**Kick-off: one-piece CNC bridge saw for stone slabs**

Small countertop shops want to stop cutting by hand-guided saw. They buy directly from us, have one bay free and will not pour foundations. We need a CNC bridge saw that arrives in one piece, stands on an ordinary workshop floor and starts work the same week. We plan 60 a year. It is a middle-priced product: cost matters, but not more than a straight cut.

What the shops need:

- Straight cuts at any angle in plan, right through pieces up to 2.0 by 1.8 m and 100 mm thick. Bevels are made elsewhere.
- Their own blades: 350 to 500 mm, 50 mm bore, up to 6 kg. A full cut in granite loads the blade with 800 N.
- Edges straight within 0.5 mm.
- 1000 kg of stone on the table, loaded no higher than 0.7 m.
- Moves between cuts at 12 m/min or more, and a quarter turn of the cut's direction within 2 s.

The site:

- A bay 4.0 m wide and 4.6 m deep, with the operator's panel in its working place, under 2.8 m of headroom.
- A forklift that lifts 3.5 t.
- A 380 V three-phase socket of 63 A, with 18 kW to spare, and a G3/4 water main.
- Gritty water everywhere, all day. Guides and drives must live with it.

Safety: opening any guard must bring the blade to rest within 2 s. If the power fails, the blade may not sink more than 2 mm.

We build welded steel machinery. There is no foundry behind us and no budget for dedicated tools at this volume. Two fitters with an overhead crane assemble each machine, so nothing may depend on a perfect weldment.

**Design reasoning**

**What the stone and the bay demand**

An 800 N cut at the blade splits into about 480 N along the feed and 640 N upward. That is small. The hard part is the lever: the blade works some 0.9 m below any bridge that clears the work, and 0.5 mm is the whole error allowed. Stiffness sizes the structure, and strength rarely does.

**What moves: bridge, table or stone**

A moving table would carry about 1.6 t with a full load. At 2.2 m long and with 2.5 m of stroke it would sweep 4.7 m, more than the bay's 4.6 m. A moving bridge with its head weighs about 670 kg, so the table stays still.

For angled cuts I could turn the table. A 2.0 by 1.8 m piece sweeps a 2.69 m circle, but only 2.56 m lies between the columns. So the head turns, with the blade's centre directly under the turning axis. The blade centre travels 2500 mm front to back and 2000 mm across.

**A short base under long beams**

The base is 1660 mm deep and the side beams are 3300 mm long, which saves steel at the floor. At the rear end of travel the bridge's weight acts 580 mm behind the rear feet. That is 670 × 0.58 = 390 kg m, against about 1500 kg m from frame and table. Each beam is 100 × 150 × 12 tube. With the carriage at that side, 4300 N hangs 540 mm beyond the column and bends it about 0.07 mm, besides the slope at the column.

Frame, columns and beams are sawn S235 tube, welded into one piece. Castings would need patterns that 60 machines a year do not repay. Flat bars welded on for rails and racks are ground after welding, so distortion is cut away. Eight M24 feet level the machine.

**A bridge that resists twist**

The head hangs 285 mm ahead of the bridge, so twist matters as much as sag. The bridge is a closed 200 × 150 × 12 tube. Under 260 kg at mid-span it sags 0.17 mm. A cut of 480 N at the rim twists it by 0.06 mm there; a 100 mm wide tube would give about 0.2 mm, too much of the allowance.

One rail lies on top of the bridge and one on its face. The carriage is an angle of two 20 mm plates with two ribs behind. Between bridge and saddles sits a shim, nominally 2 mm, picked to suit the span of each welded frame.

**Long axes on racks**

A 32 mm ball screw about 2.9 m long whirls near 600 rpm, while 12 m/min on a 10 mm lead needs 1200. So both long axes use module 2 racks with a 30-tooth pinion. Each drive gives 7.2 N m × 20 × 0.9 / 0.03 m = 4300 N at 15 m/min. Peak torque is 258 N m, just under the reducer's 260, but 288 without losses, so these drives still need a current limit at 13 N m.

Y has one drive a side, paired electronically, and X has the same drive. This is several times what the cut asks. One drive type keeps spares and fitting simple, and a smaller servo is the first saving to try. The motor plates are bolted through wide holes, so the fitters set the mesh on the machine.

**The slide, where stiffness is won**

With the head down, the rim is 970 mm below the lower guide blocks. A bare 20 mm slide plate would bend more than 3 mm there under 480 N. Two welded gussets, 590 mm high, make a channel of it. Even where they have tapered to 100 mm, the section is nearly fifty times as stiff as the plate.

A 32 × 10 ball screw lifts the slide. The drive gives 2.4 × 7.5 × 0.85 = 15.3 N m at the screw, or 8600 N, against about 1700 N of weight. The worm gear's low ratio cannot be trusted to hold, so the motor has a spring-applied brake, which sees only about 0.35 N m.

A depth screw is set to the blade in use. It lets the rim 5 mm into the slats, and its foot meets a hard buffer before the blade reaches the slat screws, whose heads lie almost 22 mm down.

**Head, water and blade**

A hollow 100:1 reducer turns the head with 2.4 × 100 × 0.8 = 190 N m at 90°/s. The motor's short peak of 570 N m exceeds the reducer's 265, so the drive's current limit holds the motor to 2.6 N m. That gives 208 N m at the head, and 260 even without losses. Water and current pass through its bore by way of a rotary union with slip ring, so no hose twists.

The head turns within a radius of about 268 mm. At the end of X the columns stand 280 mm from its axis, which leaves about 12 mm. The end buffers meet 8 mm past the travel, so a squeeze of 4 mm lets it strike: they must be harder.

The saw motor is bought: 11 kW, 36 N m, 27 kg, with a water jacket fed from the blade's water. Two ball nozzles aim at the two faces of the blade.

**A table to be cut into**

Ten pine slats, 40 mm thick, lie on a tube frame. They are cheap to replace and do not hurt the blade. A corner of stone pressing 2500 N on the widest span gives about 6 N/mm² across a drain hole, or 8 under a 5 mm kerf. The drawing must ask for C24 pine, which bears 24, or about 17 wet.

**Keeping grit out**

The Y rails and racks lie under folded covers, closed toward the wet side; the saddles reach round from outside. A pan and a cover shield the Z guides. The X rails stay open and rely on wiper seals. One hand pump oils twelve guide blocks, the ball nut and three pinions.

**Making sixty a year**

Plates and sheet are laser-cut and folded, with no tools to pay for. Only fitting faces are ground or milled. Bearing and nut housings are milled from bar; hub, flanges and pinions are turned. Guides, screw, gearboxes, motors and most electrics are bought.

**Cables, assembly and service**

The cabinet's cables and the water hose run in an energy chain beside the right beam, then along a tray on the bridge. Power, signal, water and oil keep separate lanes.

The fitters finish the frame and bolt on the table, then fit Y rails and saddles. The bridge is lowered between them, shimmed and dowelled. Carriage, slide and head follow, then cabinet, cables and covers. Blades change through a lid held by two knobs.

**Check against the brief**

- Cuts through 2.0 × 1.8 m at any angle: met; travel 2500 × 2000 mm, full turn.
- 100 mm thickness: met with a 400 blade, 200 − 80 − 5 = 115 mm. A 350 blade reaches only 90, a miss until motor, guard back and flanges end less than 70 mm below the axis.
- Blades to 500 mm, 50 bore: met, with 5 mm between blade and guard rim and about 2.5 mm to the nozzles' tips.
- 0.5 mm straightness under 800 N: to be tested. I estimate about 0.2 mm at the rim, with guides and reducer taken as rigid; their give must still be added.
- 1000 kg on the table: met; a crossbar carrying a fifth of it bends about 0.1 mm, and the side tubes that carry the crossbars about 0.15 mm more. Table height 620 mm: met.
- 12 m/min: met, 15. Quarter turn: met, a little over 1 s.
- Bay: met, 3.33 m wide and about 4.1 m deep with the bridge fully back. Height: met, 2.48 m with the slide up.
- 3.5 t: not met, though the estimate is 3.1 t; weigh the first machine. A truck of this size is rated with the load's centre 500 mm from the heel of its forks, but our 2200 mm table overhangs the base and keeps it near 1100. With the front axle about 450 mm behind the heel, 3.5 × 950 / 1550 leaves 2.1 t, and the truck could tip. So every delivery includes a hired 6 t truck, which by the same sum carries 6 × 950 / 1550 = 3.7 t there. Its forks must reach the rear base beam, and its load chart must cover the weighed machine at that distance. It is checked beforehand against the shop's floor and its 2.8 m of headroom, and a shop that fails either check cannot have the machine yet. The hire adds to the cost.
- 18 kW: met; all rated outputs add up to 18 kW, and the axes never run at full load together. In a cut, saw, pump, 24 V and feed give 12.1 kW, which draws 15 at an efficiency of 0.8.
- Ordinary floor: met; about 0.4 N/mm² on average under the feet, and even several times that is little for concrete. Water main: met by a G3/4 float valve.
- Blade at rest in 2 s: to be tested. A 6 kg, 500 mm blade needs about 1.8 s at rated torque, which is close: relay and inverter have 0.2 s. A stronger resistor would allow the peak 54 N m, and 1.2 s; settle this before release. Only the blade's lid and the cabinet door have switches; the other covers are screwed on and have none. The brief's author must say whether those count as guards.
- Sinking under 2 mm: to be tested, once the delays of brake and Z drive are worked out.
- Gritty water: not met yet; the open X rails and rack are the weak spot, and the bellows they need aren't in the model yet.
- Fitting without a perfect weldment: met by ground pads, shims and adjustable mesh.
- Middle price: not costed.
- At work the same week: not shown; time the setting-up of the first machine.

One risk remains in the saw motor. It is far lighter than common motors of its power, and its supplier must still confirm the rating.

design.py (build123d, millimetres) builds the pieces and their assembly, and ends with product, the parts list, where each made piece names the folder of its shop programs. Its other words: bodies: what moves as one, the first standing still; joins: how the copies of a body hold; joints: a tree, each at 0 in the pose drawn; stops: copies that meet at the end of a range; couples: gears, screws, belts and cables; cables: drawn only; order: each copy with the way it comes from, and how far; show: about six seconds of the product at work; beside: lies by the product; bends: pressed aside as the other moves; carries: the load of its use; yearly: how many are made in a year; spec: the ratings, loads, sizes and flows of such a product; drives: what moves each axis; tools: tool points with their payload; unit: two parts of one bought reducer or screw. Part 1 of 6:

FILE: design.py
"""One-piece CNC bridge saw for stone slabs: bridge (Y), carriage (X), slide (Z), turning head (C) and spindle."""
import itertools
import math
from collections import defaultdict, namedtuple
from functools import cache

from build123d import *


X, Y, Z = Vector(1, 0, 0), Vector(0, 1, 0), Vector(0, 0, 1)
Tube = namedtuple("Tube", "w h wall")
Size = namedtuple("Size", "x y z")
Guide = namedtuple("Guide", "w h pitch screw sink block_w block_l height holes tap_depth")
Servo = namedtuple("Servo", "square length spigot circle screw shaft shaft_l plugs")


def both(size, middle=0):
    return middle - size, middle + size


def row(count, pitch, middle=0):
    return tuple(middle + (k - (count - 1) / 2) * pitch for k in range(count))


def grid(*axes):
    return list(itertools.product(*(a if isinstance(a, tuple) else (a,) for a in axes)))


def polar(radius, angle):
    return radius * math.cos(math.radians(angle)), radius * math.sin(math.radians(angle))


def bolt_circle(d, count, start=0):
    return [polar(d / 2, start + 360 * k / count) for k in range(count)]


# Shop standards
PITCH = {3: 0.5, 4: 0.7, 5: 0.8, 6: 1, 8: 1.25, 10: 1.5, 12: 1.75, 16: 2, 24: 3}
CLEAR = {3: 3.4, 4: 4.5, 5: 5.5, 6: 6.6, 8: 9, 10: 11, 12: 13.5, 16: 17.5}
CLINCH = {4: (5.4, 7.9), 5: (6.4, 8.7)}  # hole and body of a self-clinching nut
COUNTERBORE = {5: 10, 6: 11, 8: 14, 10: 18}
CAP_HEAD = {3: (5.5, 2.5), 4: (7, 3), 5: (8.5, 4), 6: (10, 5), 8: (13, 6), 10: (16, 8), 12: (18, 10), 16: (24, 14)}
BUTTON_HEAD = {4: (7.6, 2.2, 2.5), 5: (9.5, 2.75, 3), 6: (10.5, 3.3, 4), 8: (14, 4.4, 5), 10: (17.5, 5.5, 6)}
HEX_HEAD = {12: (18, 7.5)}
PLATE, RIB, PAD, SHEET, HEAVY_SHEET = 20, 10, 10, 2, 3
LONG_BEND = 6  # inside radius of the long covers and trays
TUBE_CORNER = 1.5  # outside radius of a hollow section, in walls
VENT, LEAD_IN, SLIP, PRESS, PLAY = 7, 1, 0.04, 0.09, 0.1
DOWEL, DOWEL_L, DOWEL_SEAT, DOWEL_ROOM = 10, 30, 12, 19  # an upright dowel stands in a blind hole
DOWEL_SLOT = 12, DOWEL + SLIP / 2  # the second dowel of a pair stands in a slot that points at the first
DIAMOND_L, DIAMOND_LAND, DIAMOND_SHANK, DIAMOND_SHANK_L, DIAMOND_FIT = 18, 2.5, 6, 9, 0.01  # DIN 6321 C, head 10 g6, shank 6 n6
DATUM, DATUM_L, DATUM_SEAT, DATUM_PITCH = 6, 10, 6, 480  # rails and racks are pushed against rows of pins, which the blocks pass over
RUBBER_GRIP = 0.6

# Frame
BASE_W, BASE_TOP, BASE_TUBE = 2740, 450, Tube(120, 160, 12)
BASE_D = 1660
SIDE_X, END_Y, TIE_X = (BASE_W - BASE_TUBE.w) / 2, (BASE_D - BASE_TUBE.w) / 2, 530
FOOT_TUBE, FOOT_PLATE, FOOT_PLATE_Z, LEVEL_SCREW, LEVEL_NUT_H = Tube(120, 120, 10), Size(140, 140, 25), 22, 24, 12
FOOT_L = BASE_TOP - BASE_TUBE.h - FOOT_PLATE_Z - FOOT_PLATE.z
FEET = grid((-SIDE_X, 0, SIDE_X), both(END_Y)) + grid(both(TIE_X), 0)
BEAM_TUBE, BEAM_Z, BEAM_L = Tube(100, 150, 12), 1270, 3300
BEAM_MID, BEAM_TOP, BEAM_OUT = BEAM_Z + BEAM_TUBE.h / 2, BEAM_Z + BEAM_TUBE.h, SIDE_X + BEAM_TUBE.w / 2
COLUMN_TUBE, COLUMN_L, COLUMN_Y = Tube(300, 80, 12), BEAM_Z - BASE_TOP, (-660, -360, 660)
COLUMN_X, COLUMN_MID = BEAM_OUT - COLUMN_TUBE.h / 2, BASE_TOP + COLUMN_L / 2
LEDGE, LEDGE_H, LEDGE_EDGE = 15, 40, 10
COVER_W, COVER_H, COVER_Z, COVER_LIP = 166, 136, 1380, 17
COVER_L, COVER_X = BEAM_L + 2 * RIB, SIDE_X - BEAM_TUBE.w / 2 - LEDGE - HEAVY_SHEET
COVER_SCREWS, COVER_SCREW_Z, CAP_SCREWS = row(8, 440), 1397, both(25)
APRON_H, APRON_EDGE = 76, 12

# Table
SLATS, SLAT_PITCH, SLAT = 10, 200, Size(2200, 185, 40)
DRAIN, DRAIN_PITCH = 36, 330
DRAINS, CROSSBARS = row(6, DRAIN_PITCH), row(5, DRAIN_PITCH)
TABLE_W, TABLE_TUBE, TABLE_LUG, LUG_BOLTS = 1980, Tube(80, 120, 12), Size(180, 80, RIB), both(68)
TABLE_X, TABLE_Y = (TABLE_W - TABLE_TUBE.w) / 2, (SLAT.x - TABLE_TUBE.w) / 2
SLAT_Z = BASE_TOP + TABLE_LUG.z + TABLE_TUBE.h
SLAT_SCREW_SIDE, SLAT_SINK, SLAT_SINK_D = 55, 26, 18
SLAT_SCREWS = grid(both(TABLE_Y), 0) + grid(CROSSBARS, SLAT_SCREW_SIDE)

# Ball rails of sizes 30 and 25, module 2 racks, and the drive that X and both sides of Y share
RAIL_30 = Guide(28, 26, 80, 8, 12, 60, 97, 45, 40, 10)
RAIL_25 = Guide(23, 22, 60, 6, 9, 48, 84, 40, 35, 8)
Y_RAIL_L, X_RAIL_L, Z_RAIL_L, RAIL_PAD_W, RACK_PAD_W = 3120, 2240, 780, 50, 34
Y_RAIL_SCREWS, X_RAIL_SCREWS, Z_RAIL_SCREWS = row(39, RAIL_30.pitch), row(28, RAIL_30.pitch), row(13, RAIL_25.pitch)
MODULE, PRESSURE_ANGLE, TEETH, BACKLASH = 2, 20, 30, 0.12
TOOTH_PITCH, PINION_R = math.pi * MODULE, MODULE * TEETH / 2
RACK, RACK_HOLE, TEETH_PER_SCREW = 24, 14, 20
Y_RACK_SCREWS, X_RACK_SCREWS = row(21, TEETH_PER_SCREW * TOOTH_PITCH), row(17, TEETH_PER_SCREW * TOOTH_PITCH)
RAIL_DATUM, RACK_DATUM = (RAIL_30.w + DATUM) / 2, RACK - MODULE + DATUM / 2
Y_RAIL_DATUMS, Y_RACK_DATUMS, X_DATUMS = row(7, DATUM_PITCH), row(6, DATUM_PITCH), row(5, DATUM_PITCH)
PINION_BORE, PINION_HUB, PINION_L, PINION_LIFT, PINION_SCREW_Z = 25, 48, 38, 2, 31
KEY, KEY_SEAT, KEYWAY_TO = Size(7, 8, 32), 8.5, 15.8  # DIN 6885, 8 x 7
REDUCER_D, REDUCER_PILOT, REDUCER_AXIS, REDUCER_INPUT, REDUCER_RATIO = 115, 80, 110, 125, 20
REDUCER_SCREWS, REDUCER_GAP = bolt_circle(100, 4, 45), 122
MOTOR_PLATE, MOTOR_PLATE_BACK, MOTOR_PLATE_BOLTS, SENSOR_NOTCH = Size(190, 138, 12), 52, grid(both(80), (-72, 28)), 24
MESH_HOLE = 17  # round an M12 bolt it leaves 2.5 each way to set the mesh
PINION_GUARD, PINION_GUARD_GAP, PINION_OIL_Z = Size(96, 96, 39), 5, 18
SERVO_130 = Servo(130, 180, 110, 145, 8, 22, 55, (115, 163))
SERVO_80 = Servo(80, 145, 70, 90, 5, 19, 35, (90, 128))
SERVO_FLANGE, SERVO_PLUG = 10, 20
STOP, STOP_SCREWS, STOP_SCREW_X, BUFFER_Z, BUFFER_D, BUFFER_L = Size(45, 65, 80), both(20), 8, 65, 30, 25
TRIP, OVERRUN = 4, 8  # beyond the travel: a limit switch trips, and then a buffer meets
SENSOR, SENSOR_L, SENSOR_PITCH, SENSOR_GAP, DOG = 12, 72, 1, 2, 8
DOG_BEYOND = TRIP + CAP_HEAD[DOG][0] / 2

Y_TRAVEL, X_TRAVEL, C_TURN = 2500, 2000, 360
Z_DOWN, Z_DEEPEST, Z_UP = 75, 100, 275  # the depth screw lets a 400 blade go 5 into the slats, and is reset for a 350 or a 500
BRIDGE_Y, HEAD_X = 100, -750

# Saddles
SADDLE_Y = BRIDGE_Y - 185  # the blocks straddle the common centre of gravity of bridge and head
SHOE, SHOE_SHOULDER, Y_BLOCKS = Size(610, 140, PLATE), 5, both(245)
SHOE_Z, CHEEK_X = BEAM_TOP + PAD + RAIL_30.height, BEAM_OUT + PAD + RAIL_30.height
Y_RACK_Z = 1353
Y_PINION_Z, Y_STOP = Y_RACK_Z - PINION_R, (Y_TRAVEL + SHOE.x + STOP.x) / 2 + OVERRUN + BUFFER_L
SADDLE_TUBE, SADDLE_TUBE_Z, JOINT_X = Tube(200, 120, 8), 1585, 1235
SADDLE_TUBE_L = CHEEK_X - JOINT_X - PLATE
JOINT, END_PLATE_T, END_PLATE_DROP = Size(300, 128, PLATE), 15, 66
JOINT_EAR = 127
JOINT_BOLTS, JOINT_DOWELS = grid(both(JOINT_EAR), both(40)), grid(both(JOINT_EAR), 0)
CHEEK_FOOT, CHEEK_DROP, CHEEK_HEEL, CABLE_WAY, CABLE_WAY_Z = 110, 50, 40, 50, 1560
CHEEK_BOLTS = [(x, -y) for x, y in MOTOR_PLATE_BOLTS if x < 0 or y < 0]  # the servo lies over the plate's fourth hole
BUMPER, BUMPERS_Y, BUMPER_Z, BUMPER_LEAD_AT = Size(170, 200, 60), (-145, 335), 1345, (-60, 75)  # before and behind the right drive

# Bridge; y from its front face
BRIDGE_TUBE, BRIDGE_Z, BRIDGE_L = Tube(200, 150, 12), 1465, 2 * (JOINT_X - SHEET - END_PLATE_T)
BRIDGE_MID_Y, BRIDGE_MID_Z, BRIDGE_TOP = BRIDGE_Y + BRIDGE_TUBE.w / 2, BRIDGE_Z + BRIDGE_TUBE.h / 2, BRIDGE_Z + BRIDGE_TUBE.h
TOP_PAD_W, TOP_PAD_Y, TOP_RAIL_Y, X_RACK_Y, X_SENSOR_Y, FRONT_RAIL_Z = 110, 75, 40, 128, 82, 1508
VENT_PLUG, VENT_PLUG_AT = 25, (-225, 1562)
TOP_PAD_DATUMS = grid(X_DATUMS, (TOP_RAIL_Y + RAIL_DATUM - TOP_PAD_Y, X_RACK_Y - RACK_DATUM - TOP_PAD_Y))
X_TRAY, X_TRAY_Z, X_TRAY_SCREWS = Size(2400, 225, 160), 1530, row(5, 580)  # so deep that the power trunk rolls on four diameters
Y_TRAY, Y_TRAY_Y, Y_TRAY_Z, Y_TRAY_SCREWS = Size(1340, 235, 60), 1300, 1098, (655, 715, 775)
TRAY_GUSSET, TRAY_GUSSETS, HANGER, HANGERS_Y = (210, 45), row(3, 870), 40, (1250, 1700)
TRAY_LIP, TRAY_SCREW_Z, TRAY_ACCESS, ACCESS = 42, 22, 14, 22

# Carriage; y from the bridge's face, z from the floor
CARRIAGE_W, CARRIAGE_TOP, X_BLOCKS = 250, 1905, both(60)
CARRIAGE_BACK, DECK_Z, DECK_REAR = -PAD - RAIL_30.height, BRIDGE_TOP + PAD + RAIL_30.height, 215
CARRIAGE_FRONT, CARRIAGE_MID = CARRIAGE_BACK - PLATE, (BRIDGE_Z + CARRIAGE_TOP) / 2
X_STOP = (X_TRAVEL + CARRIAGE_W + STOP.x) / 2 + OVERRUN + BUFFER_L
BRACE_X, BRACE_TOP, BRACE_HEAD, BRACE_HEEL, BRACE_TOE = both(113), 1855, 45, 70, 125  # the two ribs between deck and plate
BRACE_SCREWS, TOE_SCREWS = (1735, 1790, 1843), (85, 110)
DECK_SCREWS, DECK_DOWELS = both(33) + BRACE_X, both(78)
DECK_DOWEL_HOLES = grid(DECK_DOWELS, CARRIAGE_BACK, PLATE / 2)
Z_RAILS, Z_BLOCKS, RISER, RISER_LIP, Z_HOME_AT = both(78), (1585, 1825), Size(300, RAIL_25.block_w, 50), 3, 1650
RISER_MID = sum(Z_BLOCKS) / 2
RISER_BLOCKS = tuple(z - RISER_MID for z in Z_BLOCKS)
RISER_SLOT, RISER_DOWEL = grid(RISER_BLOCKS, 0, 0)
CABLE_SHELF, CABLE_SHELF_SCREWS, LEAD_WAY = Size(246, 475, RIB), grid(BRACE_X, (-15, 25)), 20

# Central lubrication: the hand pump feeds one metering distributor on the deck and one on each saddle
OILER_Z, OILER_SCREWS, OIL_LINE, OIL_WAY, OIL_CHUTE = 1765, both(60), 4, 7, 17.5
DISTRIBUTOR_W, DISTRIBUTOR_H, DISTRIBUTOR_END, DISTRIBUTOR_SINK, OUTLET_PITCH, OUTLET_L = 20, 26, 22, 10, 14, 8
DECK_OUTLETS, DECK_OIL_Y, SADDLE_OUTLETS, SADDLE_OIL_Z = row(10, OUTLET_PITCH), -5, row(3, OUTLET_PITCH), 180
FRONT_OIL_X, Z_OIL_X, DECK_OIL_WAY_Y, Z_OIL_Z = both(21), both(63), -42, both(56, RISER_MID)
DECK_PINION_OIL, SADDLE_PINION_OIL, Y_OIL_Z = 100, -105, 143

# Slide and ball screw
SLIDE, SLIDE_FOOT, SLIDE_Z, Z_RAIL_MID = Size(208, 820, PLATE), 1255, 1280, 1650
SLIDE_BACK = CARRIAGE_FRONT - RISER.z - RAIL_25.height
SLIDE_FRONT, SLIDE_MID, SLIDE_TOP = SLIDE_BACK - PLATE, SLIDE_FOOT + SLIDE.y / 2, SLIDE_FOOT + SLIDE.y
Z_DATUMS = grid(both(Z_RAILS[1] - (RAIL_25.w + DATUM) / 2), both(DATUM_PITCH / 2, Z_RAIL_MID - SLIDE_MID))
PAN_D, PAN_SCREWS, PAN_SCREW_Z, PAN_GAP = 107, both(40), 1263, 10  # its lip stops short of the weld under the shelf
HOOD_H, HOOD_D, HOOD_SIDE_D, HOOD_SCREWS, HOOD_NOTCH = 620, 215, 310, row(3, 250, 310), (130, 55)
SCREW_D, SCREW_LEAD, SCREW_HEIGHT, JOURNAL, SCREW_END = 32, 10, 48, 25, 20
SCREW_Y = SLIDE_BACK + SCREW_HEIGHT
NUT_D, NUT_L, NUT_FLANGE, NUT_FLANGE_T, NUT_FLATS = 50, 90, 80, 12, 62  # DIN 69051, 32 x 10
NUT_SCREWS = [polar(32.5, a) for a in (-45, 0, 45, 135, 180, 225)]
NUT_BLOCK, NUT_BLOCK_Z, NUT_BLOCK_SCREWS = Size(100, 75, 70), 1700, grid(both(38), (18, 52))
NUT_BLOCK_BACK, NUT_BLOCK_DOWELS = CARRIAGE_FRONT - SCREW_Y, grid(both(20), NUT_BLOCK.z / 2)
NUT_TOP = NUT_BLOCK_Z + NUT_BLOCK.z + NUT_FLANGE_T
BEARING_D, BEARING_W, BEARING_RACE, BEARING_SHOULDER, STOP_RING = 52, 15, 33.6, 46, 20  # 7205 and 6205
BEARING_BLOCK, BEARING_BLOCK_SCREWS, BEARING_BLOCK_DOWELS = Size(96, 80, 40), grid(both(38), (10, 30)), grid(both(18), 20)
BEARING_CAP, BEARING_CAP_SCREWS = Size(84, 62, 8), grid(both(32), both(16))
UPPER_BLOCK_Z = NUT_TOP + Z_DEEPEST + OVERRUN + STOP_RING
LOWER_BLOCK_Z = NUT_TOP - NUT_L - Z_UP - OVERRUN - STOP_RING
DEPTH_BUFFER_AT, DEPTH_BUFFER_HEX = (RISER.x / 2, 0, RISER.z - BUFFER_D / 2), 6  # on the riser's end, as near to the slide as its face allows
DEPTH_SCREW, DEPTH_SCREW_L, DEPTH_FOOT_L, DEPTH_STOP_AT = 16, 180, 16, (Z_RAILS[1], CARRIAGE_FRONT - DEPTH_BUFFER_AT[2])
DEPTH_FOOT_Z = RISER_MID + RISER.x / 2 + BUFFER_L + OVERRUN + Z_DOWN  # its foot trips the limit switch, and then lands on a buffer
Z_SENSORS = (0, Z_HOME_AT), (DEPTH_STOP_AT[0], DEPTH_FOOT_Z - Z_DOWN - TRIP)
BEARING_NIP, BEARING_FLOAT, BEARING_RELIEF, SCREW_WAY = 0.3, 1, 2, 36  # the thrust pair stands proud, so that its cap clamps it
BEARING_FLOOR = BEARING_BLOCK.z - 2 * BEARING_W + BEARING_NIP
COUPLING_D, COUPLING_L, COUPLING_GRIP, COUPLING_Z = 40, 66, 25, 2004
GEAR_PLATE_T, GEAR_PLATE_REAR, GEAR_PLATE_SCREWS = 20, 60, (-92, -74, 74, 92)
GEAR_PLATE_DOWELS, GEAR_DOWEL_SEAT, GEAR_PLATE_FOOT_Y = both(55), 16, SLIDE_FRONT + PLATE / 2 - SCREW_Y
SLIDE_TOP_DOWELS = grid(GEAR_PLATE_DOWELS, SLIDE.y / 2, PLATE / 2)
WORM_PILOT, WORM_SCREWS, WORM_CENTRES, WORM_H, WORM_INPUT, WORM_RATIO = 70, bolt_circle(85, 4, 45), 50, 92, 70, 7.5

# Head drive
C_OFFSET, C_SHELF_NOSE, GUSSET, GUSSET_X = 100, 105, (190, 590, 40), 91
HEAD_Y = BRIDGE_Y + SLIDE_FRONT - C_OFFSET
BEAM_Y = SADDLE_Y - HEAD_Y  # the middle of the Y rails, which centres the blade's stroke on the table
C_FLANGE, C_PILOT, C_OUTPUT, C_BORE, C_RATIO = 176, 140, 120, 44, 100
C_SCREWS, C_MOTOR_OFFSET, C_MOTOR_Z, C_OUTPUT_DROP, C_SENSOR = bolt_circle(160, 8, 22.5), 68, 130, 25, (65, -85)
C_TUBE_TOP, UNION_THREAD, UNION_THREAD_L, UNION_D, UNION_Z = 100, 45, 20, 96, (285, 420)  # water and current pass the C axis untwisted
UNION_STAY, UNION_STAY_Z, UNION_SCREWS, UNION_GLAND_L = Size(130, 30, HEAVY_SHEET), 350, both(55), 20
UNION_WATER, UNION_POWER, UNION_SIGNAL = (24, 18), (-22, 15), (0, 34)

# Head; x and y from its axis, z from the spindle
HUB_D, HUB_H, HUB_SPIGOTS, HUB_SPIGOT_L = 148, 60, (70, 60), 5
HUB_SCREWS, CROWN_SCREWS, HUB_DOWELS = bolt_circle(96, 6), bolt_circle(124, 6, 30), grid(0, both(48))
NECK_TOP_Z, SPINDLE_Z = SLIDE_Z + PLATE - C_OUTPUT_DROP - HUB_H, 890
NECK_H, NECK_W, NECK_SKIN = NECK_TOP_Z - SPINDLE_Z, 220, 4
NECK_NOSE, NECK_CHIN, NECK_THROAT, NECK_THROAT_Z = 92, 72, -28, 243
NECK_BACK, NECK_KNEE_Z, NECK_NAPE, NECK_HEM_Z = -202, 155, -120, 35
CROWN_X, SEAT_X, SEAT_WINDOW = (-108, 82), (-188, -32), 64
SPINDLE, SPINDLE_L, SPINDLE_FACE, SPINDLE_FOOT_T, COWL_L, TERMINAL_X, TERMINAL_H = 160, 180, -24, 16, 32, -120, 45
SPINDLE_FEET, GUARD_SCREWS = both(94), grid(both(62), both(62))
SPINDLE_BOLTS, SPINDLE_DOWELS = grid((-165, -55), SPINDLE_FEET), grid(TERMINAL_X, SPINDLE_FEET)
JACKET_PORT, JACKET_PORT_L, JACKET_TUBE = CROWN_SCREWS[2], 30, 8  # the motor is cooled by a branch of the blade's water
ARBOR, ARBOR_THREAD, ARBOR_PITCH, ARBOR_NUT, ARBOR_NUT_H = 50, 42, 2, 65, 20  # blades with a 50 bore
BLADE_D, BLADE_T, SEGMENTS, SEGMENT_T, SEGMENT_H = 400, 2.4, 28, 3.4, 10
FLANGE_D, FLANGE_RELIEF, FLANGE_RELIEF_DEPTH, INNER_FLANGE_T, OUTER_FLANGE_T = 140, 110, 1, 22, 14
LABYRINTH, LABYRINTH_DEPTH, OUTER_FLANGE_RIM, OUTER_FLANGE_BOSS = 102, 5, 7, 84
ARBOR_KEY, ARBOR_KEY_SEAT, ARBOR_KEYWAY_TO = Size(9, 14, 14), 19.5, 28.8  # DIN 6885, 14 x 9
GUARD_R, GUARD_SKIRT, GUARD_W = 258, 40, 60  # takes blades of 350 to 500
GUARD_POST, GUARD_EAR, SPANNER_WAY = 16, 15, 100
GUARD_POSTS = [polar(GUARD_R + GUARD_POST / 2 + 2, a) for a in (35, 145)]
GUARD_SWITCH_AT, GUARD_HOLE = polar(GUARD_R + 14, 130), 12.5
GUARD_X = SPINDLE_FACE + HEAVY_SHEET
FLAP_L, FLAP_STRIP, FLAP_SCREWS, FLAP_SCREW_Z, FLAP_SLIT, FLAP_SLIT_TOP = 170, 24, both(21), -20, 10, -35
NOZZLE_BLOCK, NOZZLE_BLOCK_SCREWS = Size(50, 50, 57), grid(both(17), 8)  # across the blade, along the rim, and outward
NOZZLE_BLOCK_R, NOZZLE_BLOCK_ANGLE, INLET_X = GUARD_R + 8, 50, GUARD_X + NOZZLE_BLOCK.x  # so high on the rim that the head turns clear of the columns
GALLERY, GALLERY_Z, NOZZLE, NOZZLES, WATER_PITCH, LASER, LASER_Z = 14.5, 20, 12, both(10), 1.5, 12, 43
NOZZLE_BORE, NOZZLE_BALL_Z, NOZZLE_TIP, NOZZLE_TOE = 6.5, 5, 8, 7
PIPE, PIPE_PITCH, PIPE_CORE, TAIL_L = 20.96, 1.814, 19, 38  # ISO 228, G 1/2
PORT_THREAD, INLET_L, GALLERY_L = 12, 16, INLET_X + NOZZLES[1] + NOZZLE / 2

# Cabinet; across, up from the base and out from its back wall
CABINET, ROOF_T, EAVES = Size(708, 770, 440), 15, 20
CABINET_X, CABINET_Y = BEAM_OUT - COLUMN_TUBE.h, sum(COLUMN_Y[1:]) / 2
SHELL_H = CABINET.y - ROOF_T - HEAVY_SHEET
ISOLATOR_AT, LAMP_AT, BUTTON, BUTTON_HOLE = (638, 342), (570, 352), 22, 22.5
BUTTON_NOTCH, BUTTON_NOTCHED, LOCK_FLATS = 3.2, 24.1, 20.1  # IEC 60947-5-1, 22 mm with key notch; the lock's cut-out has two flats
CABINET_LUG, CABINET_LUGS, CABINET_LUG_BOLT, CABINET_LUG_SLOT = Size(70, 80, RIB), (215, 570), 45, 6
OPENING, OPENING_AT, DOOR_LAP = (600, 670), (-15, 380), 20
GASKET_EDGE, GASKET_W, GASKET_H, GASKET_WALL, GASKET_GAP = 5, 10, 4, 1, 3.5
DOOR_RIB, DOOR_RIB_L, DOOR_RIBS_U, TONGUE_W, TONGUE_LAND, TONGUE_RAMP = Tube(20, 15, 2), 560, both(210), 28, 6, 10
HINGE_U, HINGE_RISE, HINGES, HINGE_L, HINGE_SCREWS, LEAF_SCREWS = 310, 12, (150, 610), 60, both(18), (25, -42)
LOCK_AT, DOOR_Z = (-285, OPENING_AT[1]), CABINET.z + GASKET_GAP
Y_LANES, X_LANES = (1472, 1524, 1558), (310, 352, 382, 398)  # power, signal, water and oil lie apart
CONNECTORS = [(680, Y_LANES[0] - CABINET_X), (680, Y_LANES[1] - CABINET_X), (100, 210)]
CONNECTOR_CUT, CONNECTOR_SCREWS, CONNECTOR_L, CONNECTOR_TAIL = (112, 35), grid(both(65), both(16)), 105, 15
SIDE_ENTRY = (-68, 0, 25)
FAN_AT, OUTLET_AT, FAN_FRAME, FAN_CUT, FAN_DEPTH, FAN_SCREWS = (260, -150), (495, 320), 204, 177, 55, grid(both(95), both(95))  # a square cut-out
PANEL, PANEL_AT, PANEL_POST, PANEL_POST_L, PANEL_SCREWS = 580, (-15, 345), 25, 80, grid(both(275), (-275, -15)) + grid((-205, 120), 278)
DRIVE, DRIVES, INVERTER, INVERTER_AT = Size(64, 170, 180), grid(row(5, 80, -85), 165), Size(140, 240, 190), (205, 130)
FILTER, FILTER_AT, RESISTOR, RESISTOR_AT, EAR = Size(90, 90, 70), (-200, -215), Size(60, 190, 30), (225, -150), 8
EARTH_AT, DIN_L, DIN_AT, DIN_SCREWS = (-100, -170), 480, (-45, -75), both(228)  # EN 60715, 35 x 7.5
DIN_DEVICES = {"Breaker": (-226, Size(72, 85, 75)), "Control breaker": (-170, Size(36, 85, 75)), "Contactor": (-122, Size(55, 90, 110)),
               "Drive breaker": (-66, Size(54, 85, 75)), "Pump breaker": (-15, Size(45, 90, 80)), "Terminal strip": (45, Size(70, 60, 50)),
               "Safety relay": (94, Size(23, 100, 110)), "Power supply": (140, Size(60, 110, 115))}
EARTH_BOSS, FLOOR_EARTH, DOOR_EARTH, COLUMN_EARTH, TANK_EARTH = 16, (310, 170), (235, 150), (650, 500), (300, 205)
BOARD, BOARD_AT, BOARD_SCREWS, STANDOFF, STANDOFF_L = Size(160, 100, 1.6), (30, -215), grid((-75, 0, 75), both(45)), 4.2, 12
BOARD_HOLE, BOARD_PLUGS = 3.2, {"supply": (-58, 38), "control": (-22, -38), "outputs": (26, 38), "switches": (42, -38)}
VALVE_AT, VALVE_SCREWS, VALVE_L, VALVE_AXIS = (720, 760), both(30), 100, 24
SADDLE_BOX, SADDLE_BOX_AT, SADDLE_RUN_Z = Size(120, 170, 105), (-20, 1546), 1600
CARRIAGE_BOX, CARRIAGE_BOX_AT = Size(110, 150, 70), (65, 295)
SLIDE_BOX, SLIDE_BOX_Z = Size(100, 80, 60), 2000
BOX_WELL, PORT_L = 11, 20
MAINS_PLUG_AT = (1490, 1300, 50)
POWER, SIGNAL, HOSE, HOSE_BORE, SPINDLE_LEAD, MOTOR_LEAD, ENCODER_LEAD, SENSOR_LEAD = 42, 22, 19, 13, 16, 8, 6, 4
MAINS_CORD, MAINS_LEAD = 22, 20  # five and four cores of 10 mm2
TRUNKS, TRUNK_CLAMP, TRUNK_CLAMP_SCREWS, TRUNK_RISE = (POWER, SIGNAL, HOSE, OIL_LINE), 30, (281, 407), 27
TRAY_CLAMP_X, SHELF_CLAMP_X, X_RUN_Z = 950, -30, X_TRAY_Z + SHEET + TRUNK_RISE
CHAIN, CHAIN_X, CHAIN_SCREWS, CHAIN_ENDS_Y = Size(145, 40, 60), 1510, both(67.5), (670, 220)  # the Y energy chain's fixed and moving end
CHAIN_ARM, CHAIN_TOP_Z = Size(150, 60, RIB), 1501
CABLE_BEND = 3.4  # least radius, in diameters

# Swing arm and control box
ARM_D, ARM_WALL, ARM_BEND, ARM_TOP, ARM_REACH, ARM_ANGLE, ARM_SWING = 70, 5, 140, 2000, 1690, -104, 100
POST_AT, ROOF_Z, ARM_ENTRY = (1660, -95), BASE_TOP + CABINET.y, 45
SOCKET_D, SOCKET_BORE, SOCKET_L = 90, 74, 130
BUSH_D, BUSH_BORE, BUSH_L, BUSH_FLANGE, BUSH_FLANGE_T = 78, 70.5, 35, 88, 4
COLLAR_D, COLLAR_T, ARM_LUG, ARM_LUG_ANGLE, ARM_STOP, ARM_STOP_R = 104, 8, (102, 44), 85, 20, 90
ARM_STOP_SIDE = math.degrees(math.asin((ARM_LUG[1] + ARM_STOP + PLAY) / 2 / ARM_STOP_R))
ARM_STOPS = [polar(ARM_STOP_R, ARM_LUG_ANGLE + a) for a in (-ARM_STOP_SIDE, ARM_SWING + ARM_STOP_SIDE)]
BOX, BOX_TOP, BOX_TURN, BOX_LID_T = Size(370, 120, 430), 1795, -32, 8
BOX_FLANGE, BOX_FLANGE_SCREWS = (150, 100), grid(both(60), both(35))
FASCIA, FASCIA_LAP, FASCIA_SCREWS = Size(350, 404, HEAVY_SHEET), 27, grid(both(166), (-193, 0, 193))
FASCIA_GAP, FASCIA_GASKET_T, FASCIA_GASKET_W = 1, 1.5, 10
MODULES = {"Display": ((-66, 97), Size(150, 154, 40)), "Keyboard": ((88, 97), Size(106, 154, 20)), "Machine keypad": ((0, -36), Size(282, 66, 20))}
BEZEL, BEZEL_T = 12, 4
STOP_BUTTON_AT, KNOBS_AT, START_BUTTON_AT = (-122, -146), grid((-45, 15, 70), -146), (122, -146)
HANDSET, HANDSET_Z, HANDSET_CORD_Z, CORD_GLAND_X = Size(72, 180, 36), 1660, 870, 150

# Water tank
TANK_X, TANK_Y = -1480, -660
TANK_D = 450
TANK_OUTLINE = [(0, 245), (0, 0), (345, 0), (445, 110), (365, 245)]
PUMP_AT, PUMP_D, PUMP_L, PUMP_H, PUMP_PORTS = (-1230, -435), 130, 400, 160, both(160)
FLOAT_AT, FLOAT_THREAD, FLOAT_PITCH, FLOAT_TAIL = (80, 205), 26.44, 1.814, 35  # ISO 228, G 3/4


# Features
UP, DOWN = (Align.CENTER, Align.CENTER, Align.MIN), (Align.CENTER, Align.CENTER, Align.MAX)


def on(origin, normal=Z, across=None):
    """A place whose z is the normal and whose x lies across."""
    return Plane(Vector(origin), x_dir=(Y if abs(normal.X) > 0.5 else X) if across is None else across, z_dir=normal).location


def at_z(points, z):
    return [(x, y, z) for x, y in points]


def shifted(points, dx, dy):
    return [(x + dx, y + dy) for x, y in points]


def holes(points, d, depth, normal=Z):
    with Locations(*[on(p, normal) for p in points]):
        Cylinder(d / 2, depth, align=DOWN, mode=Mode.SUBTRACT)


def blind_threads(points, d, depth, normal=Z):
    holes(points, d, depth, normal)
    holes(points, round(d - PITCH[d], 1), depth + 3 * PITCH[d], normal)


def counterbores(points, screw, depth, normal=Z, sink=None):
    holes(points, CLEAR[screw], depth, normal)
    holes(points, COUNTERBORE[screw], sink or screw + 1, normal)


def dowel_slot(at, depth, normal=Z):
    """Its length lies along x."""
    with BuildSketch(Plane(on(at, normal))) as slot:
        SlotOverall(*DOWEL_SLOT)
    extrude(slot.sketch, -depth, mode=Mode.SUBTRACT)


def clinch_holes(points, screw, normal=Z):
    holes(points, CLINCH[screw][0], HEAVY_SHEET, normal)


def keyed_holes(places):
    """Holes for 22 mm operators, each with the notch that keeps it from turning."""
    with Locations(*places):
        holes([(0, 0, 0)], BUTTON_HOLE, HEAVY_SHEET)
        block(both(BUTTON_NOTCH / 2), (0, BUTTON_NOTCHED - BUTTON_HOLE / 2), (-HEAVY_SHEET, 0), Mode.SUBTRACT)


def bosses(points, d, height, normal=Z):
    with Locations(*[on(p, normal) for p in points]):
        Cylinder(d / 2, height, align=UP)


def seat(d, top, depth):
    """A bore on the z axis with its lead-in."""
    holes([(0, 0, top)], d, depth)
    with Locations((0, 0, top)):
        Cone(d / 2, d / 2 + LEAD_IN, LEAD_IN, align=DOWN, mode=Mode.SUBTRACT)


def block(xs, ys, zs, mode=Mode.ADD):
    with Locations((xs[0], ys[0], zs[0])):
        Box(xs[1] - xs[0], ys[1] - ys[0], zs[1] - zs[0], align=Align.MIN, mode=mode)


def outline(corners, radius=0, plane=Plane.XY):
    turn = sum(a[0] * b[1] - a[1] * b[0] for a, b in zip(corners, corners[1:] + corners[:1]))
    with BuildSketch(plane) as sketch:
        Polygon(*(corners if turn > 0 else corners[::-1]), align=None)
        if radius:
            fillet(sketch.vertices(), radius)
    return sketch.sketch


def oblong(xs, ys, radius=0, plane=Plane.XY):
    return outline([(xs[0], ys[0]), (xs[1], ys[0]), (xs[1], ys[1]), (xs[0], ys[1])], radius, plane)


def blank(w, h, radius=0):
    return oblong(both(w / 2), both(h / 2), radius)


def hexagon(flats, z=0):
    return outline(bolt_circle(flats / math.cos(math.pi / 6), 6), plane=Plane.XY.offset(z))


def half_section(corners):
    return outline(corners, plane=Plane.XZ)


def stepped(start, *steps):
    """Half section of a shaft from z = start; each step is a diameter and the z at which it ends."""
    corners = [(0, start)]
    for d, end in steps:
        corners += [(d / 2, corners[-1][1]), (d / 2, end)]
    return half_section(corners + [(0, corners[-1][1])])


def folded(corners, t, plane=Plane.XY, radius=None):
    """Section of sheet along a middle line; the inside radius is one thickness unless given."""
    with BuildSketch(plane) as sketch:
        with BuildLine():
            FilletPolyline(*corners, radius=(radius or t) + t / 2)
        trace(line_width=t)
    return sketch.sketch


def hollow_section(tube, length, mitred=False, vent=True):
    """A length of rectangular tube along x; mitres leave its -y side the long one."""
    corner = TUBE_CORNER * tube.wall
    extrude(oblong(both(tube.w / 2), both(tube.h / 2), corner, Plane.YZ), length / 2, both=True)
    extrude(oblong(both(tube.w / 2 - tube.wall), both(tube.h / 2 - tube.wall), corner - tube.wall, Plane.YZ), length / 2, both=True, mode=Mode.SUBTRACT)
    for way in (-1, 1) if mitred else ():
        end = way * length / 2
        extrude(outline([(end, -tube.w / 2), (end, tube.w / 2), (end - way * tube.w, tube.w / 2)]), tube.h, both=True, mode=Mode.SUBTRACT)
    if vent:
        holes([(length / 4, 0, -tube.h / 2)], VENT, tube.wall, -Z)


def block_screws(guide, xs, ys):
    return [(x + dx, y + dy) for x, y in grid(xs, ys) for dx, dy in grid(both(guide.holes / 2), both(guide.holes / 2))]


def box_screws(size):
    return grid(both(size.x / 2 - BOX_WELL), both(size.y / 2 - BOX_WELL))


def ear_screws(size, x=0, y=0):
    return grid(x, both(size.y / 2 + EAR, y))


def bezel_screws(size, x=0, y=0):
    return grid(both((size.x - BEZEL) / 2, x), both((size.y - BEZEL) / 2, y))


def distributor_screws(outlets, y=0):
    return grid(both(outlets[-1] + OUTLET_PITCH), y)


# Frame
def make_base_beam():
    with BuildPart() as beam:
        hollow_section(BASE_TUBE, BASE_W, mitred=True)
        holes([(x + dx, 0, BASE_TUBE.h / 2) for x, dx in grid(both(TABLE_X), LUG_BOLTS)], 12, BASE_TUBE.wall)
    return beam.part


def make_base_side():
    with BuildPart() as beam:
        hollow_section(BASE_TUBE, BASE_D, mitred=True)
    return beam.part


def make_base_tie():
    with BuildPart() as tie:
        hollow_section(BASE_TUBE, BASE_D - 2 * BASE_TUBE.w)
    return tie.part


def make_foot():
    with BuildPart() as foot:
        hollow_section(FOOT_TUBE, FOOT_L, vent=False)
    return foot.part


def make_foot_plate():
    with BuildPart() as plate:
        extrude(blank(FOOT_PLATE.x, FOOT_PLATE.y, 10), FOOT_PLATE.z)
        holes([(0, 0, FOOT_PLATE.z)], LEVEL_SCREW, FOOT_PLATE.z)
    return plate.part


def make_column():
    with BuildPart() as column:
        hollow_section(COLUMN_TUBE, COLUMN_L)
    return column.part


def cabinet_threads(column_y, way):
    y = CABINET_Y + way * (CABINET.x / 2 + CABINET_LUG_BOLT) - column_y
    holes([(v - COLUMN_L / 2, y, -COLUMN_TUBE.h / 2) for v in CABINET_LUGS], 12, COLUMN_TUBE.wall, -Z)


def make_middle_column():
    with BuildPart() as column:
        hollow_section(COLUMN_TUBE, COLUMN_L)
        cabinet_threads(COLUMN_Y[1], -1)
    return column.part


def make_rear_column():
    with BuildPart() as column:
        hollow_section(COLUMN_TUBE, COLUMN_L)
        cabinet_threads(COLUMN_Y[2], 1)
        fixings = grid(Y_TRAY_SCREWS, Y_TRAY_Z + TRAY_SCREW_Z) + shifted(grid(VALVE_SCREWS, 0), *VALVE_AT)
        holes([(z - COLUMN_MID, y - COLUMN_Y[2], -COLUMN_TUBE.h / 2) for y, z in fixings], 6, COLUMN_TUBE.wall, -Z)
        holes([(COLUMN_EARTH[1] - COLUMN_MID, COLUMN_EARTH[0] - COLUMN_Y[2], -COLUMN_TUBE.h / 2)], 5, COLUMN_TUBE.wall, -Z)
    return column.part


def make_side_beam():
    top, outside = BEAM_TUBE.h / 2, BEAM_TUBE.w / 2
    with BuildPart() as beam:
        hollow_section(BEAM_TUBE, BEAM_L)
        holes(grid(Y_RAIL_SCREWS, 0, top) + grid(both(Y_STOP - STOP_SCREW_X), STOP_SCREWS, top), 8, BEAM_TUBE.wall)
        holes(grid(Y_RACK_SCREWS, outside, Y_RACK_Z + RACK_HOLE - BEAM_MID), 6, BEAM_TUBE.wall, Y)
        holes(grid(COVER_SCREWS, outside, COVER_SCREW_Z - BEAM_MID), 6, BEAM_TUBE.wall, Y)
        holes(grid(both(Y_TRAVEL / 2 + DOG_BEYOND), outside, COVER_SCREW_Z - BEAM_MID), DOG, BEAM_TUBE.wall, Y)
    return beam.part


def make_beam_cap():
    with BuildPart() as cap:
        extrude(blank(BEAM_TUBE.w, BEAM_TUBE.h, TUBE_CORNER * BEAM_TUBE.wall), RIB)
        holes(grid(CAP_SCREWS, COVER_SCREW_Z - BEAM_MID, RIB), 6, RIB)
    return cap.part


def make_y_rail_pad():
    with BuildPart() as pad:
        Box(Y_RAIL_L, RAIL_PAD_W, PAD, align=UP)
        holes(grid(Y_RAIL_SCREWS, 0, PAD), RAIL_30.screw, PAD)
        holes(grid(Y_RAIL_DATUMS, RAIL_DATUM, PAD), DATUM, DATUM_SEAT)
    return pad.part


def make_y_rack_pad():
    with BuildPart() as pad:
        Box(round(len(Y_RACK_SCREWS) * TEETH_PER_SCREW * TOOTH_PITCH, -1), RACK_PAD_W, PAD, align=UP)
        holes(grid(Y_RACK_SCREWS, 0, PAD), 6, PAD)
        holes(grid(Y_RACK_DATUMS, RACK_DATUM - RACK_HOLE, PAD), DATUM, DATUM_SEAT)
    return pad.part


def make_cover_ledge():
    with BuildPart() as ledge:
        extrude(oblong(both(BEAM_L / 2), (LEDGE_EDGE - LEDGE_H, LEDGE_EDGE)), LEDGE)
        holes(grid(COVER_SCREWS, 0, LEDGE), 6, LEDGE)
    return ledge.part


def make_rail_cover():
    """Closed toward the wet side; the saddle's shoe passes under the short outer lip."""
    half = HEAVY_SHEET / 2
    with BuildPart() as cover:
        middle_line = [(half, 0), (half, COVER_H - half), (COVER_W - half, COVER_H - half), (COVER_W - half, COVER_H - COVER_LIP)]
        extrude(folded(middle_line, HEAVY_SHEET, Plane.YZ, LONG_BEND), COVER_L / 2, both=True)
        holes(grid(COVER_SCREWS, 0, COVER_SCREW_Z - COVER_Z), CLEAR[6], HEAVY_SHEET, -Y)
    return cover.part


def make_rail_cover_end():
    with BuildPart() as end:
        extrude(oblong((0, COVER_W), (0, COVER_H), LONG_BEND + HEAVY_SHEET), HEAVY_SHEET)
        holes([(SIDE_X - COVER_X + x, COVER_SCREW_Z - COVER_Z, HEAVY_SHEET) for x in CAP_SCREWS], CLEAR[6], HEAVY_SHEET)
    return end.part


def make_rail_apron():
    with BuildPart() as apron:
        extrude(oblong(both(BEAM_L / 2), (-APRON_EDGE, APRON_H - APRON_EDGE), 3), SHEET)
        holes(grid(COVER_SCREWS, 0, SHEET), CLEAR[6], SHEET)
        holes(grid(both(Y_TRAVEL / 2 + DOG_BEYOND), 0, SHEET), CLEAR[DOG], SHEET)
    return apron.part


def make_stop_block():
    with BuildPart() as stop:
        Box(*STOP, align=UP)
        counterbores(grid(STOP_SCREW_X, STOP_SCREWS, STOP.z), 8, STOP.z, sink=12)
        blind_threads([(STOP.x / 2, 0, BUFFER_Z)], 8, 23, X)
    return stop.part


# Table
def make_table_end():
    with BuildPart() as beam:
        hollow_section(TABLE_TUBE, TABLE_W, mitred=True)
        holes(grid(row(SLATS, SLAT_PITCH), 0, TABLE_TUBE.h / 2), 8, TABLE_TUBE.wall)
    return beam.part


def make_table_side():
    with BuildPart() as beam:
        hollow_section(TABLE_TUBE, SLAT.x, mitred=True)
    return beam.part


def make_table_crossbar():
    with BuildPart() as bar:
        hollow_section(TABLE_TUBE, TABLE_W - 2 * TABLE_TUBE.w)
        holes([(x - math.copysign(SLAT_SCREW_SIDE, x), 0, TABLE_TUBE.h / 2) for x in row(SLATS, SLAT_PITCH)], 8, TABLE_TUBE.wall)
    return bar.part


def make_table_lug():
    with BuildPart() as lug:
        extrude(blank(TABLE_LUG.x, TABLE_LUG.y, 8), TABLE_LUG.z)
        holes(grid(LUG_BOLTS, 0, TABLE_LUG.z), CLEAR[12], TABLE_LUG.z)
    return lug.part


def make_slat():
    """The screws lie deeper than the depth stop lets the blade go."""
    with BuildPart() as slat:
        Box(*SLAT, align=UP)
        holes(grid(DRAINS, 0, SLAT.z), DRAIN, SLAT.z)
        holes(at_z(SLAT_SCREWS, SLAT.z), CLEAR[8], SLAT.z)
        holes(at_z(SLAT_SCREWS, SLAT.z), SLAT_SINK_D, SLAT_SINK)
    return slat.part


# Saddles and bridge
def make_saddle_shoe():
    """The blocks lie in a rebate, against its shoulder."""
    reach = CHEEK_X - SIDE_X
    with BuildPart() as shoe:
        extrude(oblong(both(SHOE.x / 2), (reach - SHOE.y, reach)), SHOE.z)
        block(both(SHOE.x / 2), (RAIL_30.block_w / 2, reach), (-SHOE_SHOULDER, 0))
        counterbores(at_z(block_screws(RAIL_30, Y_BLOCKS, 0), SHOE.z), RAIL_30.screw, SHOE.z)
    return shoe.part


def make_saddle_cheek():
    """About the pinion's axis; the reducer enters the fork from below."""
    tube_y, top, shoulder = BRIDGE_MID_Y - SADDLE_Y, SADDLE_TUBE_Z + JOINT.y / 2 - Y_PINION_Z, SHOE_Z + SHOE.z / 2 - Y_PINION_Z
    front, rear, box_y = -SHOE.x / 2 - RIB, tube_y + SADDLE_TUBE.w / 2 + RIB, BRIDGE_Y + SADDLE_BOX_AT[0] - SADDLE_Y
    with BuildPart() as cheek:
        extrude(outline([(-CHEEK_FOOT, -CHEEK_DROP), (CHEEK_FOOT, -CHEEK_DROP), (rear, CHEEK_HEEL), (rear, top), (box_y - SADDLE_BOX.x / 2, top),
                         (-CHEEK_FOOT, shoulder + PLATE), (front, shoulder + PLATE), (front, shoulder - PLATE)], 10), PLATE)
        holes([(0, 0, PLATE)], REDUCER_GAP, PLATE)
        block(both(REDUCER_GAP / 2), (-CHEEK_DROP, 0), (0, PLATE), Mode.SUBTRACT)
        holes(at_z(CHEEK_BOLTS, PLATE), MESH_HOLE, PLATE)
        holes([(0, COVER_SCREW_Z - Y_PINION_Z, PLATE)], SENSOR, PLATE)
        holes([(tube_y, CABLE_WAY_Z - Y_PINION_Z, PLATE)], CABLE_WAY, PLATE)
        holes(at_z(shifted(box_screws(SADDLE_BOX), box_y, SADDLE_BOX_AT[1] - Y_PINION_Z) + distributor_screws(SADDLE_OUTLETS, SADDLE_OIL_Z), PLATE), 6, PLATE)
        holes(grid(SADDLE_OUTLETS[::2], Y_OIL_Z, PLATE) + [(SADDLE_PINION_OIL, 0, PLATE)], OIL_WAY, PLATE)
    return cheek.part


def make_bumper_arm():
    with BuildPart() as arm:
        extrude(blank(BUMPER.x, BUMPER.y, 8), RIB)
        holes(at_z(box_screws(BUMPER), RIB), 6, RIB)
        holes([(*BUMPER_LEAD_AT, RIB)], ACCESS, RIB)
    return arm.part


def make_chain_arm():
    with BuildPart() as arm:
        extrude(blank(CHAIN_ARM.x, CHAIN_ARM.y, 3), CHAIN_ARM.z)
        holes(grid(CHAIN_SCREWS, 0, CHAIN_ARM.z), CLEAR[5], CHAIN_ARM.z)
    return arm.part


def make_saddle_box():
    with BuildPart() as box:
        hollow_section(SADDLE_TUBE, SADDLE_TUBE_L, vent=False)
        above_block = block_screws(RAIL_30, SIDE_X - CHEEK_X + SADDLE_TUBE_L / 2, SADDLE_Y + Y_BLOCKS[1] - BRIDGE_MID_Y)
        holes(at_z(above_block, SADDLE_TUBE.h / 2), VENT_PLUG, SADDLE_TUBE.h)  # for the screws of the rear block
    return box.part


def make_saddle_flange():
    with BuildPart() as flange:
        extrude(blank(JOINT.x, JOINT.y, 10), JOINT.z)
        holes(at_z(JOINT_BOLTS, JOINT.z), 16, JOINT.z)
        holes(at_z(JOINT_DOWELS, JOINT.z), DOWEL, JOINT.z)
        holes([(0, CABLE_WAY_Z - SADDLE_TUBE_Z, JOINT.z)], CABLE_WAY, JOINT.z)
    return flange.part


def make_bridge_end_plate():
    with BuildPart() as plate:
        extrude(oblong(both(JOINT.x / 2), (-JOINT.y / 2 - END_PLATE_DROP, JOINT.y / 2), 10), END_PLATE_T)
        holes(at_z(JOINT_BOLTS, END_PLATE_T), CLEAR[16], END_PLATE_T)
        holes(at_z(JOINT_DOWELS, END_PLATE_T), DOWEL, END_PLATE_T)
        holes([(0, CABLE_WAY_Z - SADDLE_TUBE_Z, END_PLATE_T)], CABLE_WAY, END_PLATE_T)
    return plate.part


def make_bridge_shim():
    """Its thickness is picked at assembly to suit the span of the welded frame."""
    with BuildPart() as shim:
        extrude(blank(JOINT.x, JOINT.y, 10), SHEET)
        holes(at_z(JOINT_BOLTS, SHEET), CLEAR[16], SHEET)
        holes(at_z(JOINT_DOWELS, SHEET), CLEAR[DOWEL], SHEET)
        holes([(0, CABLE_WAY_Z - SADDLE_TUBE_Z, SHEET)], CABLE_WAY + PAD, SHEET)
    return shim.part


def top_pad_threads(y, z, depth):
    holes(grid(X_RAIL_SCREWS, TOP_RAIL_Y + y, z) + grid(both(X_TRAVEL / 2 + DOG_BEYOND), X_SENSOR_Y + y, z), 8, depth)
    holes(grid(X_RACK_SCREWS, X_RACK_Y - RACK_HOLE + y, z), 6, depth)


def make_bridge_beam():
    face, top, wall = BRIDGE_TUBE.w / 2, BRIDGE_TUBE.h / 2, BRIDGE_TUBE.wall
    with BuildPart() as beam:
        hollow_section(BRIDGE_TUBE, BRIDGE_L, vent=False)
        top_pad_threads(-face, top, wall)
        holes(grid(both(X_STOP - STOP_SCREW_X), STOP_SCREWS, top), 8, wall)
        holes(grid(X_RAIL_SCREWS, -face, FRONT_RAIL_Z - BRIDGE_MID_Z), RAIL_30.screw, wall, -Y)
        holes([(VENT_PLUG_AT[0], -face, VENT_PLUG_AT[1] - BRIDGE_MID_Z)], VENT_PLUG, wall, -Y)
        holes(grid(X_TRAY_SCREWS, face, X_TRAY_Z + TRAY_SCREW_Z - BRIDGE_MID_Z), 6, wall, Y)
    return beam.part


def make_bridge_top_pad():
    with BuildPart() as pad:
        Box(X_RAIL_L, TOP_PAD_W, PAD, align=UP)
        top_pad_threads(-TOP_PAD_Y, PAD, PAD)
        holes(at_z(TOP_PAD_DATUMS, PAD), DATUM, DATUM_SEAT)
    return pad.part


def make_bridge_front_pad():
    with BuildPart() as pad:
        Box(X_RAIL_L, RAIL_PAD_W, PAD, align=UP)
        holes(grid(X_RAIL_SCREWS, 0, PAD), RAIL_30.screw, PAD)
        holes(grid(X_DATUMS, -RAIL_DATUM, PAD), DATUM, DATUM_SEAT)
    return pad.part


def cable_tray(size, screws, clamp_screws):
    half = SHEET / 2
    with BuildPart() as tray:
        middle_line = [(half, TRAY_LIP), (half, half), (size.y - half, half), (size.y - half, size.z)]
        extrude(folded(middle_line, SHEET, Plane.YZ, LONG_BEND), size.x / 2, both=True)
        holes(grid(screws, 0, TRAY_SCREW_Z), CLEAR[6], SHEET, -Y)
        holes(grid(screws, size.y, TRAY_SCREW_Z), TRAY_ACCESS, SHEET, Y)
        holes(at_z(clamp_screws, SHEET), CLEAR[5], SHEET)
    return tray.part

def make_bridge_tray():
    return cable_tray(X_TRAY, X_TRAY_SCREWS, shifted(grid(TRAY_CLAMP_X, TRUNK_CLAMP_SCREWS), 0, -BRIDGE_TUBE.w))


def make_side_tray():
    return cable_tray(Y_TRAY, tuple(Y_TRAY_Y - y for y in Y_TRAY_SCREWS), shifted(grid(0, CHAIN_SCREWS), Y_TRAY_Y - CHAIN_ENDS_Y[0], CHAIN_X - BEAM_OUT))


def make_tray_gusset():
    run, rise = TRAY_GUSSET
    with BuildPart() as gusset:
        extrude(outline([(0, -rise), (PLATE, -rise), (run, -PLATE), (run, 0), (0, 0)]), RIB)
    return gusset.part


def make_tray_hanger():
    flat, top = -TUBE_CORNER * BEAM_TUBE.wall, BEAM_Z - Y_TRAY_Z
    with BuildPart() as hanger:
        extrude(outline([(flat - HANGER, -HANGER), (Y_TRAY.y, -PLATE), (Y_TRAY.y, 0), (flat, 0), (flat, top), (flat - HANGER, top)], 3), RIB)
    return hanger.part


def make_pinion_guard():
    """Closes round the pinion to less than a finger's width from rack and beam."""
    side, back, mouth = PINION_GUARD.x / 2, PINION_GUARD.y / 2, MODULE + PINION_GUARD_GAP - PINION_R
    with BuildPart() as guard:
        extrude(folded([(-side, mouth), (-side, back), (side, back), (side, mouth)], SHEET), PINION_GUARD.z, dir=Z)
        holes([(side + SHEET, 0, PINION_OIL_Z)], OIL_WAY, PINION_GUARD.x + 2 * SHEET, X)
    return guard.part


def make_motor_plate():
    """Its bolts come through the cheek or the deck from outside, so that the mesh is set on the machine."""
    front = MOTOR_PLATE_BACK - MOTOR_PLATE.y
    with BuildPart() as plate:
        extrude(oblong(both(MOTOR_PLATE.x / 2), (front, MOTOR_PLATE_BACK), 8), MOTOR_PLATE.z)
        extrude(oblong(both(SENSOR_NOTCH / 2), both(SENSOR_NOTCH, front), 8), MOTOR_PLATE.z, mode=Mode.SUBTRACT)
        seat(REDUCER_PILOT, MOTOR_PLATE.z, MOTOR_PLATE.z)
        holes(at_z(REDUCER_SCREWS, MOTOR_PLATE.z), CLEAR[10], MOTOR_PLATE.z)
        holes(at_z(MOTOR_PLATE_BOLTS, MOTOR_PLATE.z), 12, MOTOR_PLATE.z)
    return plate.part


def make_pinion():
    base, root, tip = PINION_R * math.cos(math.radians(PRESSURE_ANGLE)), PINION_R - 1.25 * MODULE, PINION_R + MODULE

    def unwound(r):
        return math.tan(math.acos(base / r)) - math.acos(base / r)

    radii = [base + (tip - base) * (k / 4) ** 1.5 for k in range(5)]
    flank = [(r, math.degrees((TOOTH_PITCH / 2 - BACKLASH) / 2 / PINION_R + unwound(PINION_R) - unwound(r))) for r in radii]
    foot, land, step = flank[0][1], flank[-1][1], 360 / TEETH
    with BuildPart() as pinion:
        with BuildSketch():
            with BuildLine():
                for a in (k * step for k in range(TEETH)):
                    Line(polar(root, a - foot), polar(base, a - foot))
                    Spline(*[polar(r, a - half) for r, half in flank])
                    ThreePointArc(polar(tip, a - land), polar(tip, a), polar(tip, a + land))
                    Spline(*[polar(r, a + half) for r, half in flank[::-1]])
                    Line(polar(base, a + foot), polar(root, a + foot))
                    ThreePointArc(polar(root, a + foot), polar(root, a + step / 2), polar(root, a + step - foot))
            make_face()
        extrude(amount=RACK)
        bosses([(0, 0, RACK)], PINION_HUB, PINION_L - RACK)
        seat(PINION_BORE, PINION_L, PINION_L)
        block((0, KEYWAY_TO), both(KEY.y / 2), (0, PINION_L), Mode.SUBTRACT)
        holes([(PINION_HUB / 2, 0, PINION_SCREW_Z)], 6, PINION_HUB / 2, X)
    return pinion.part
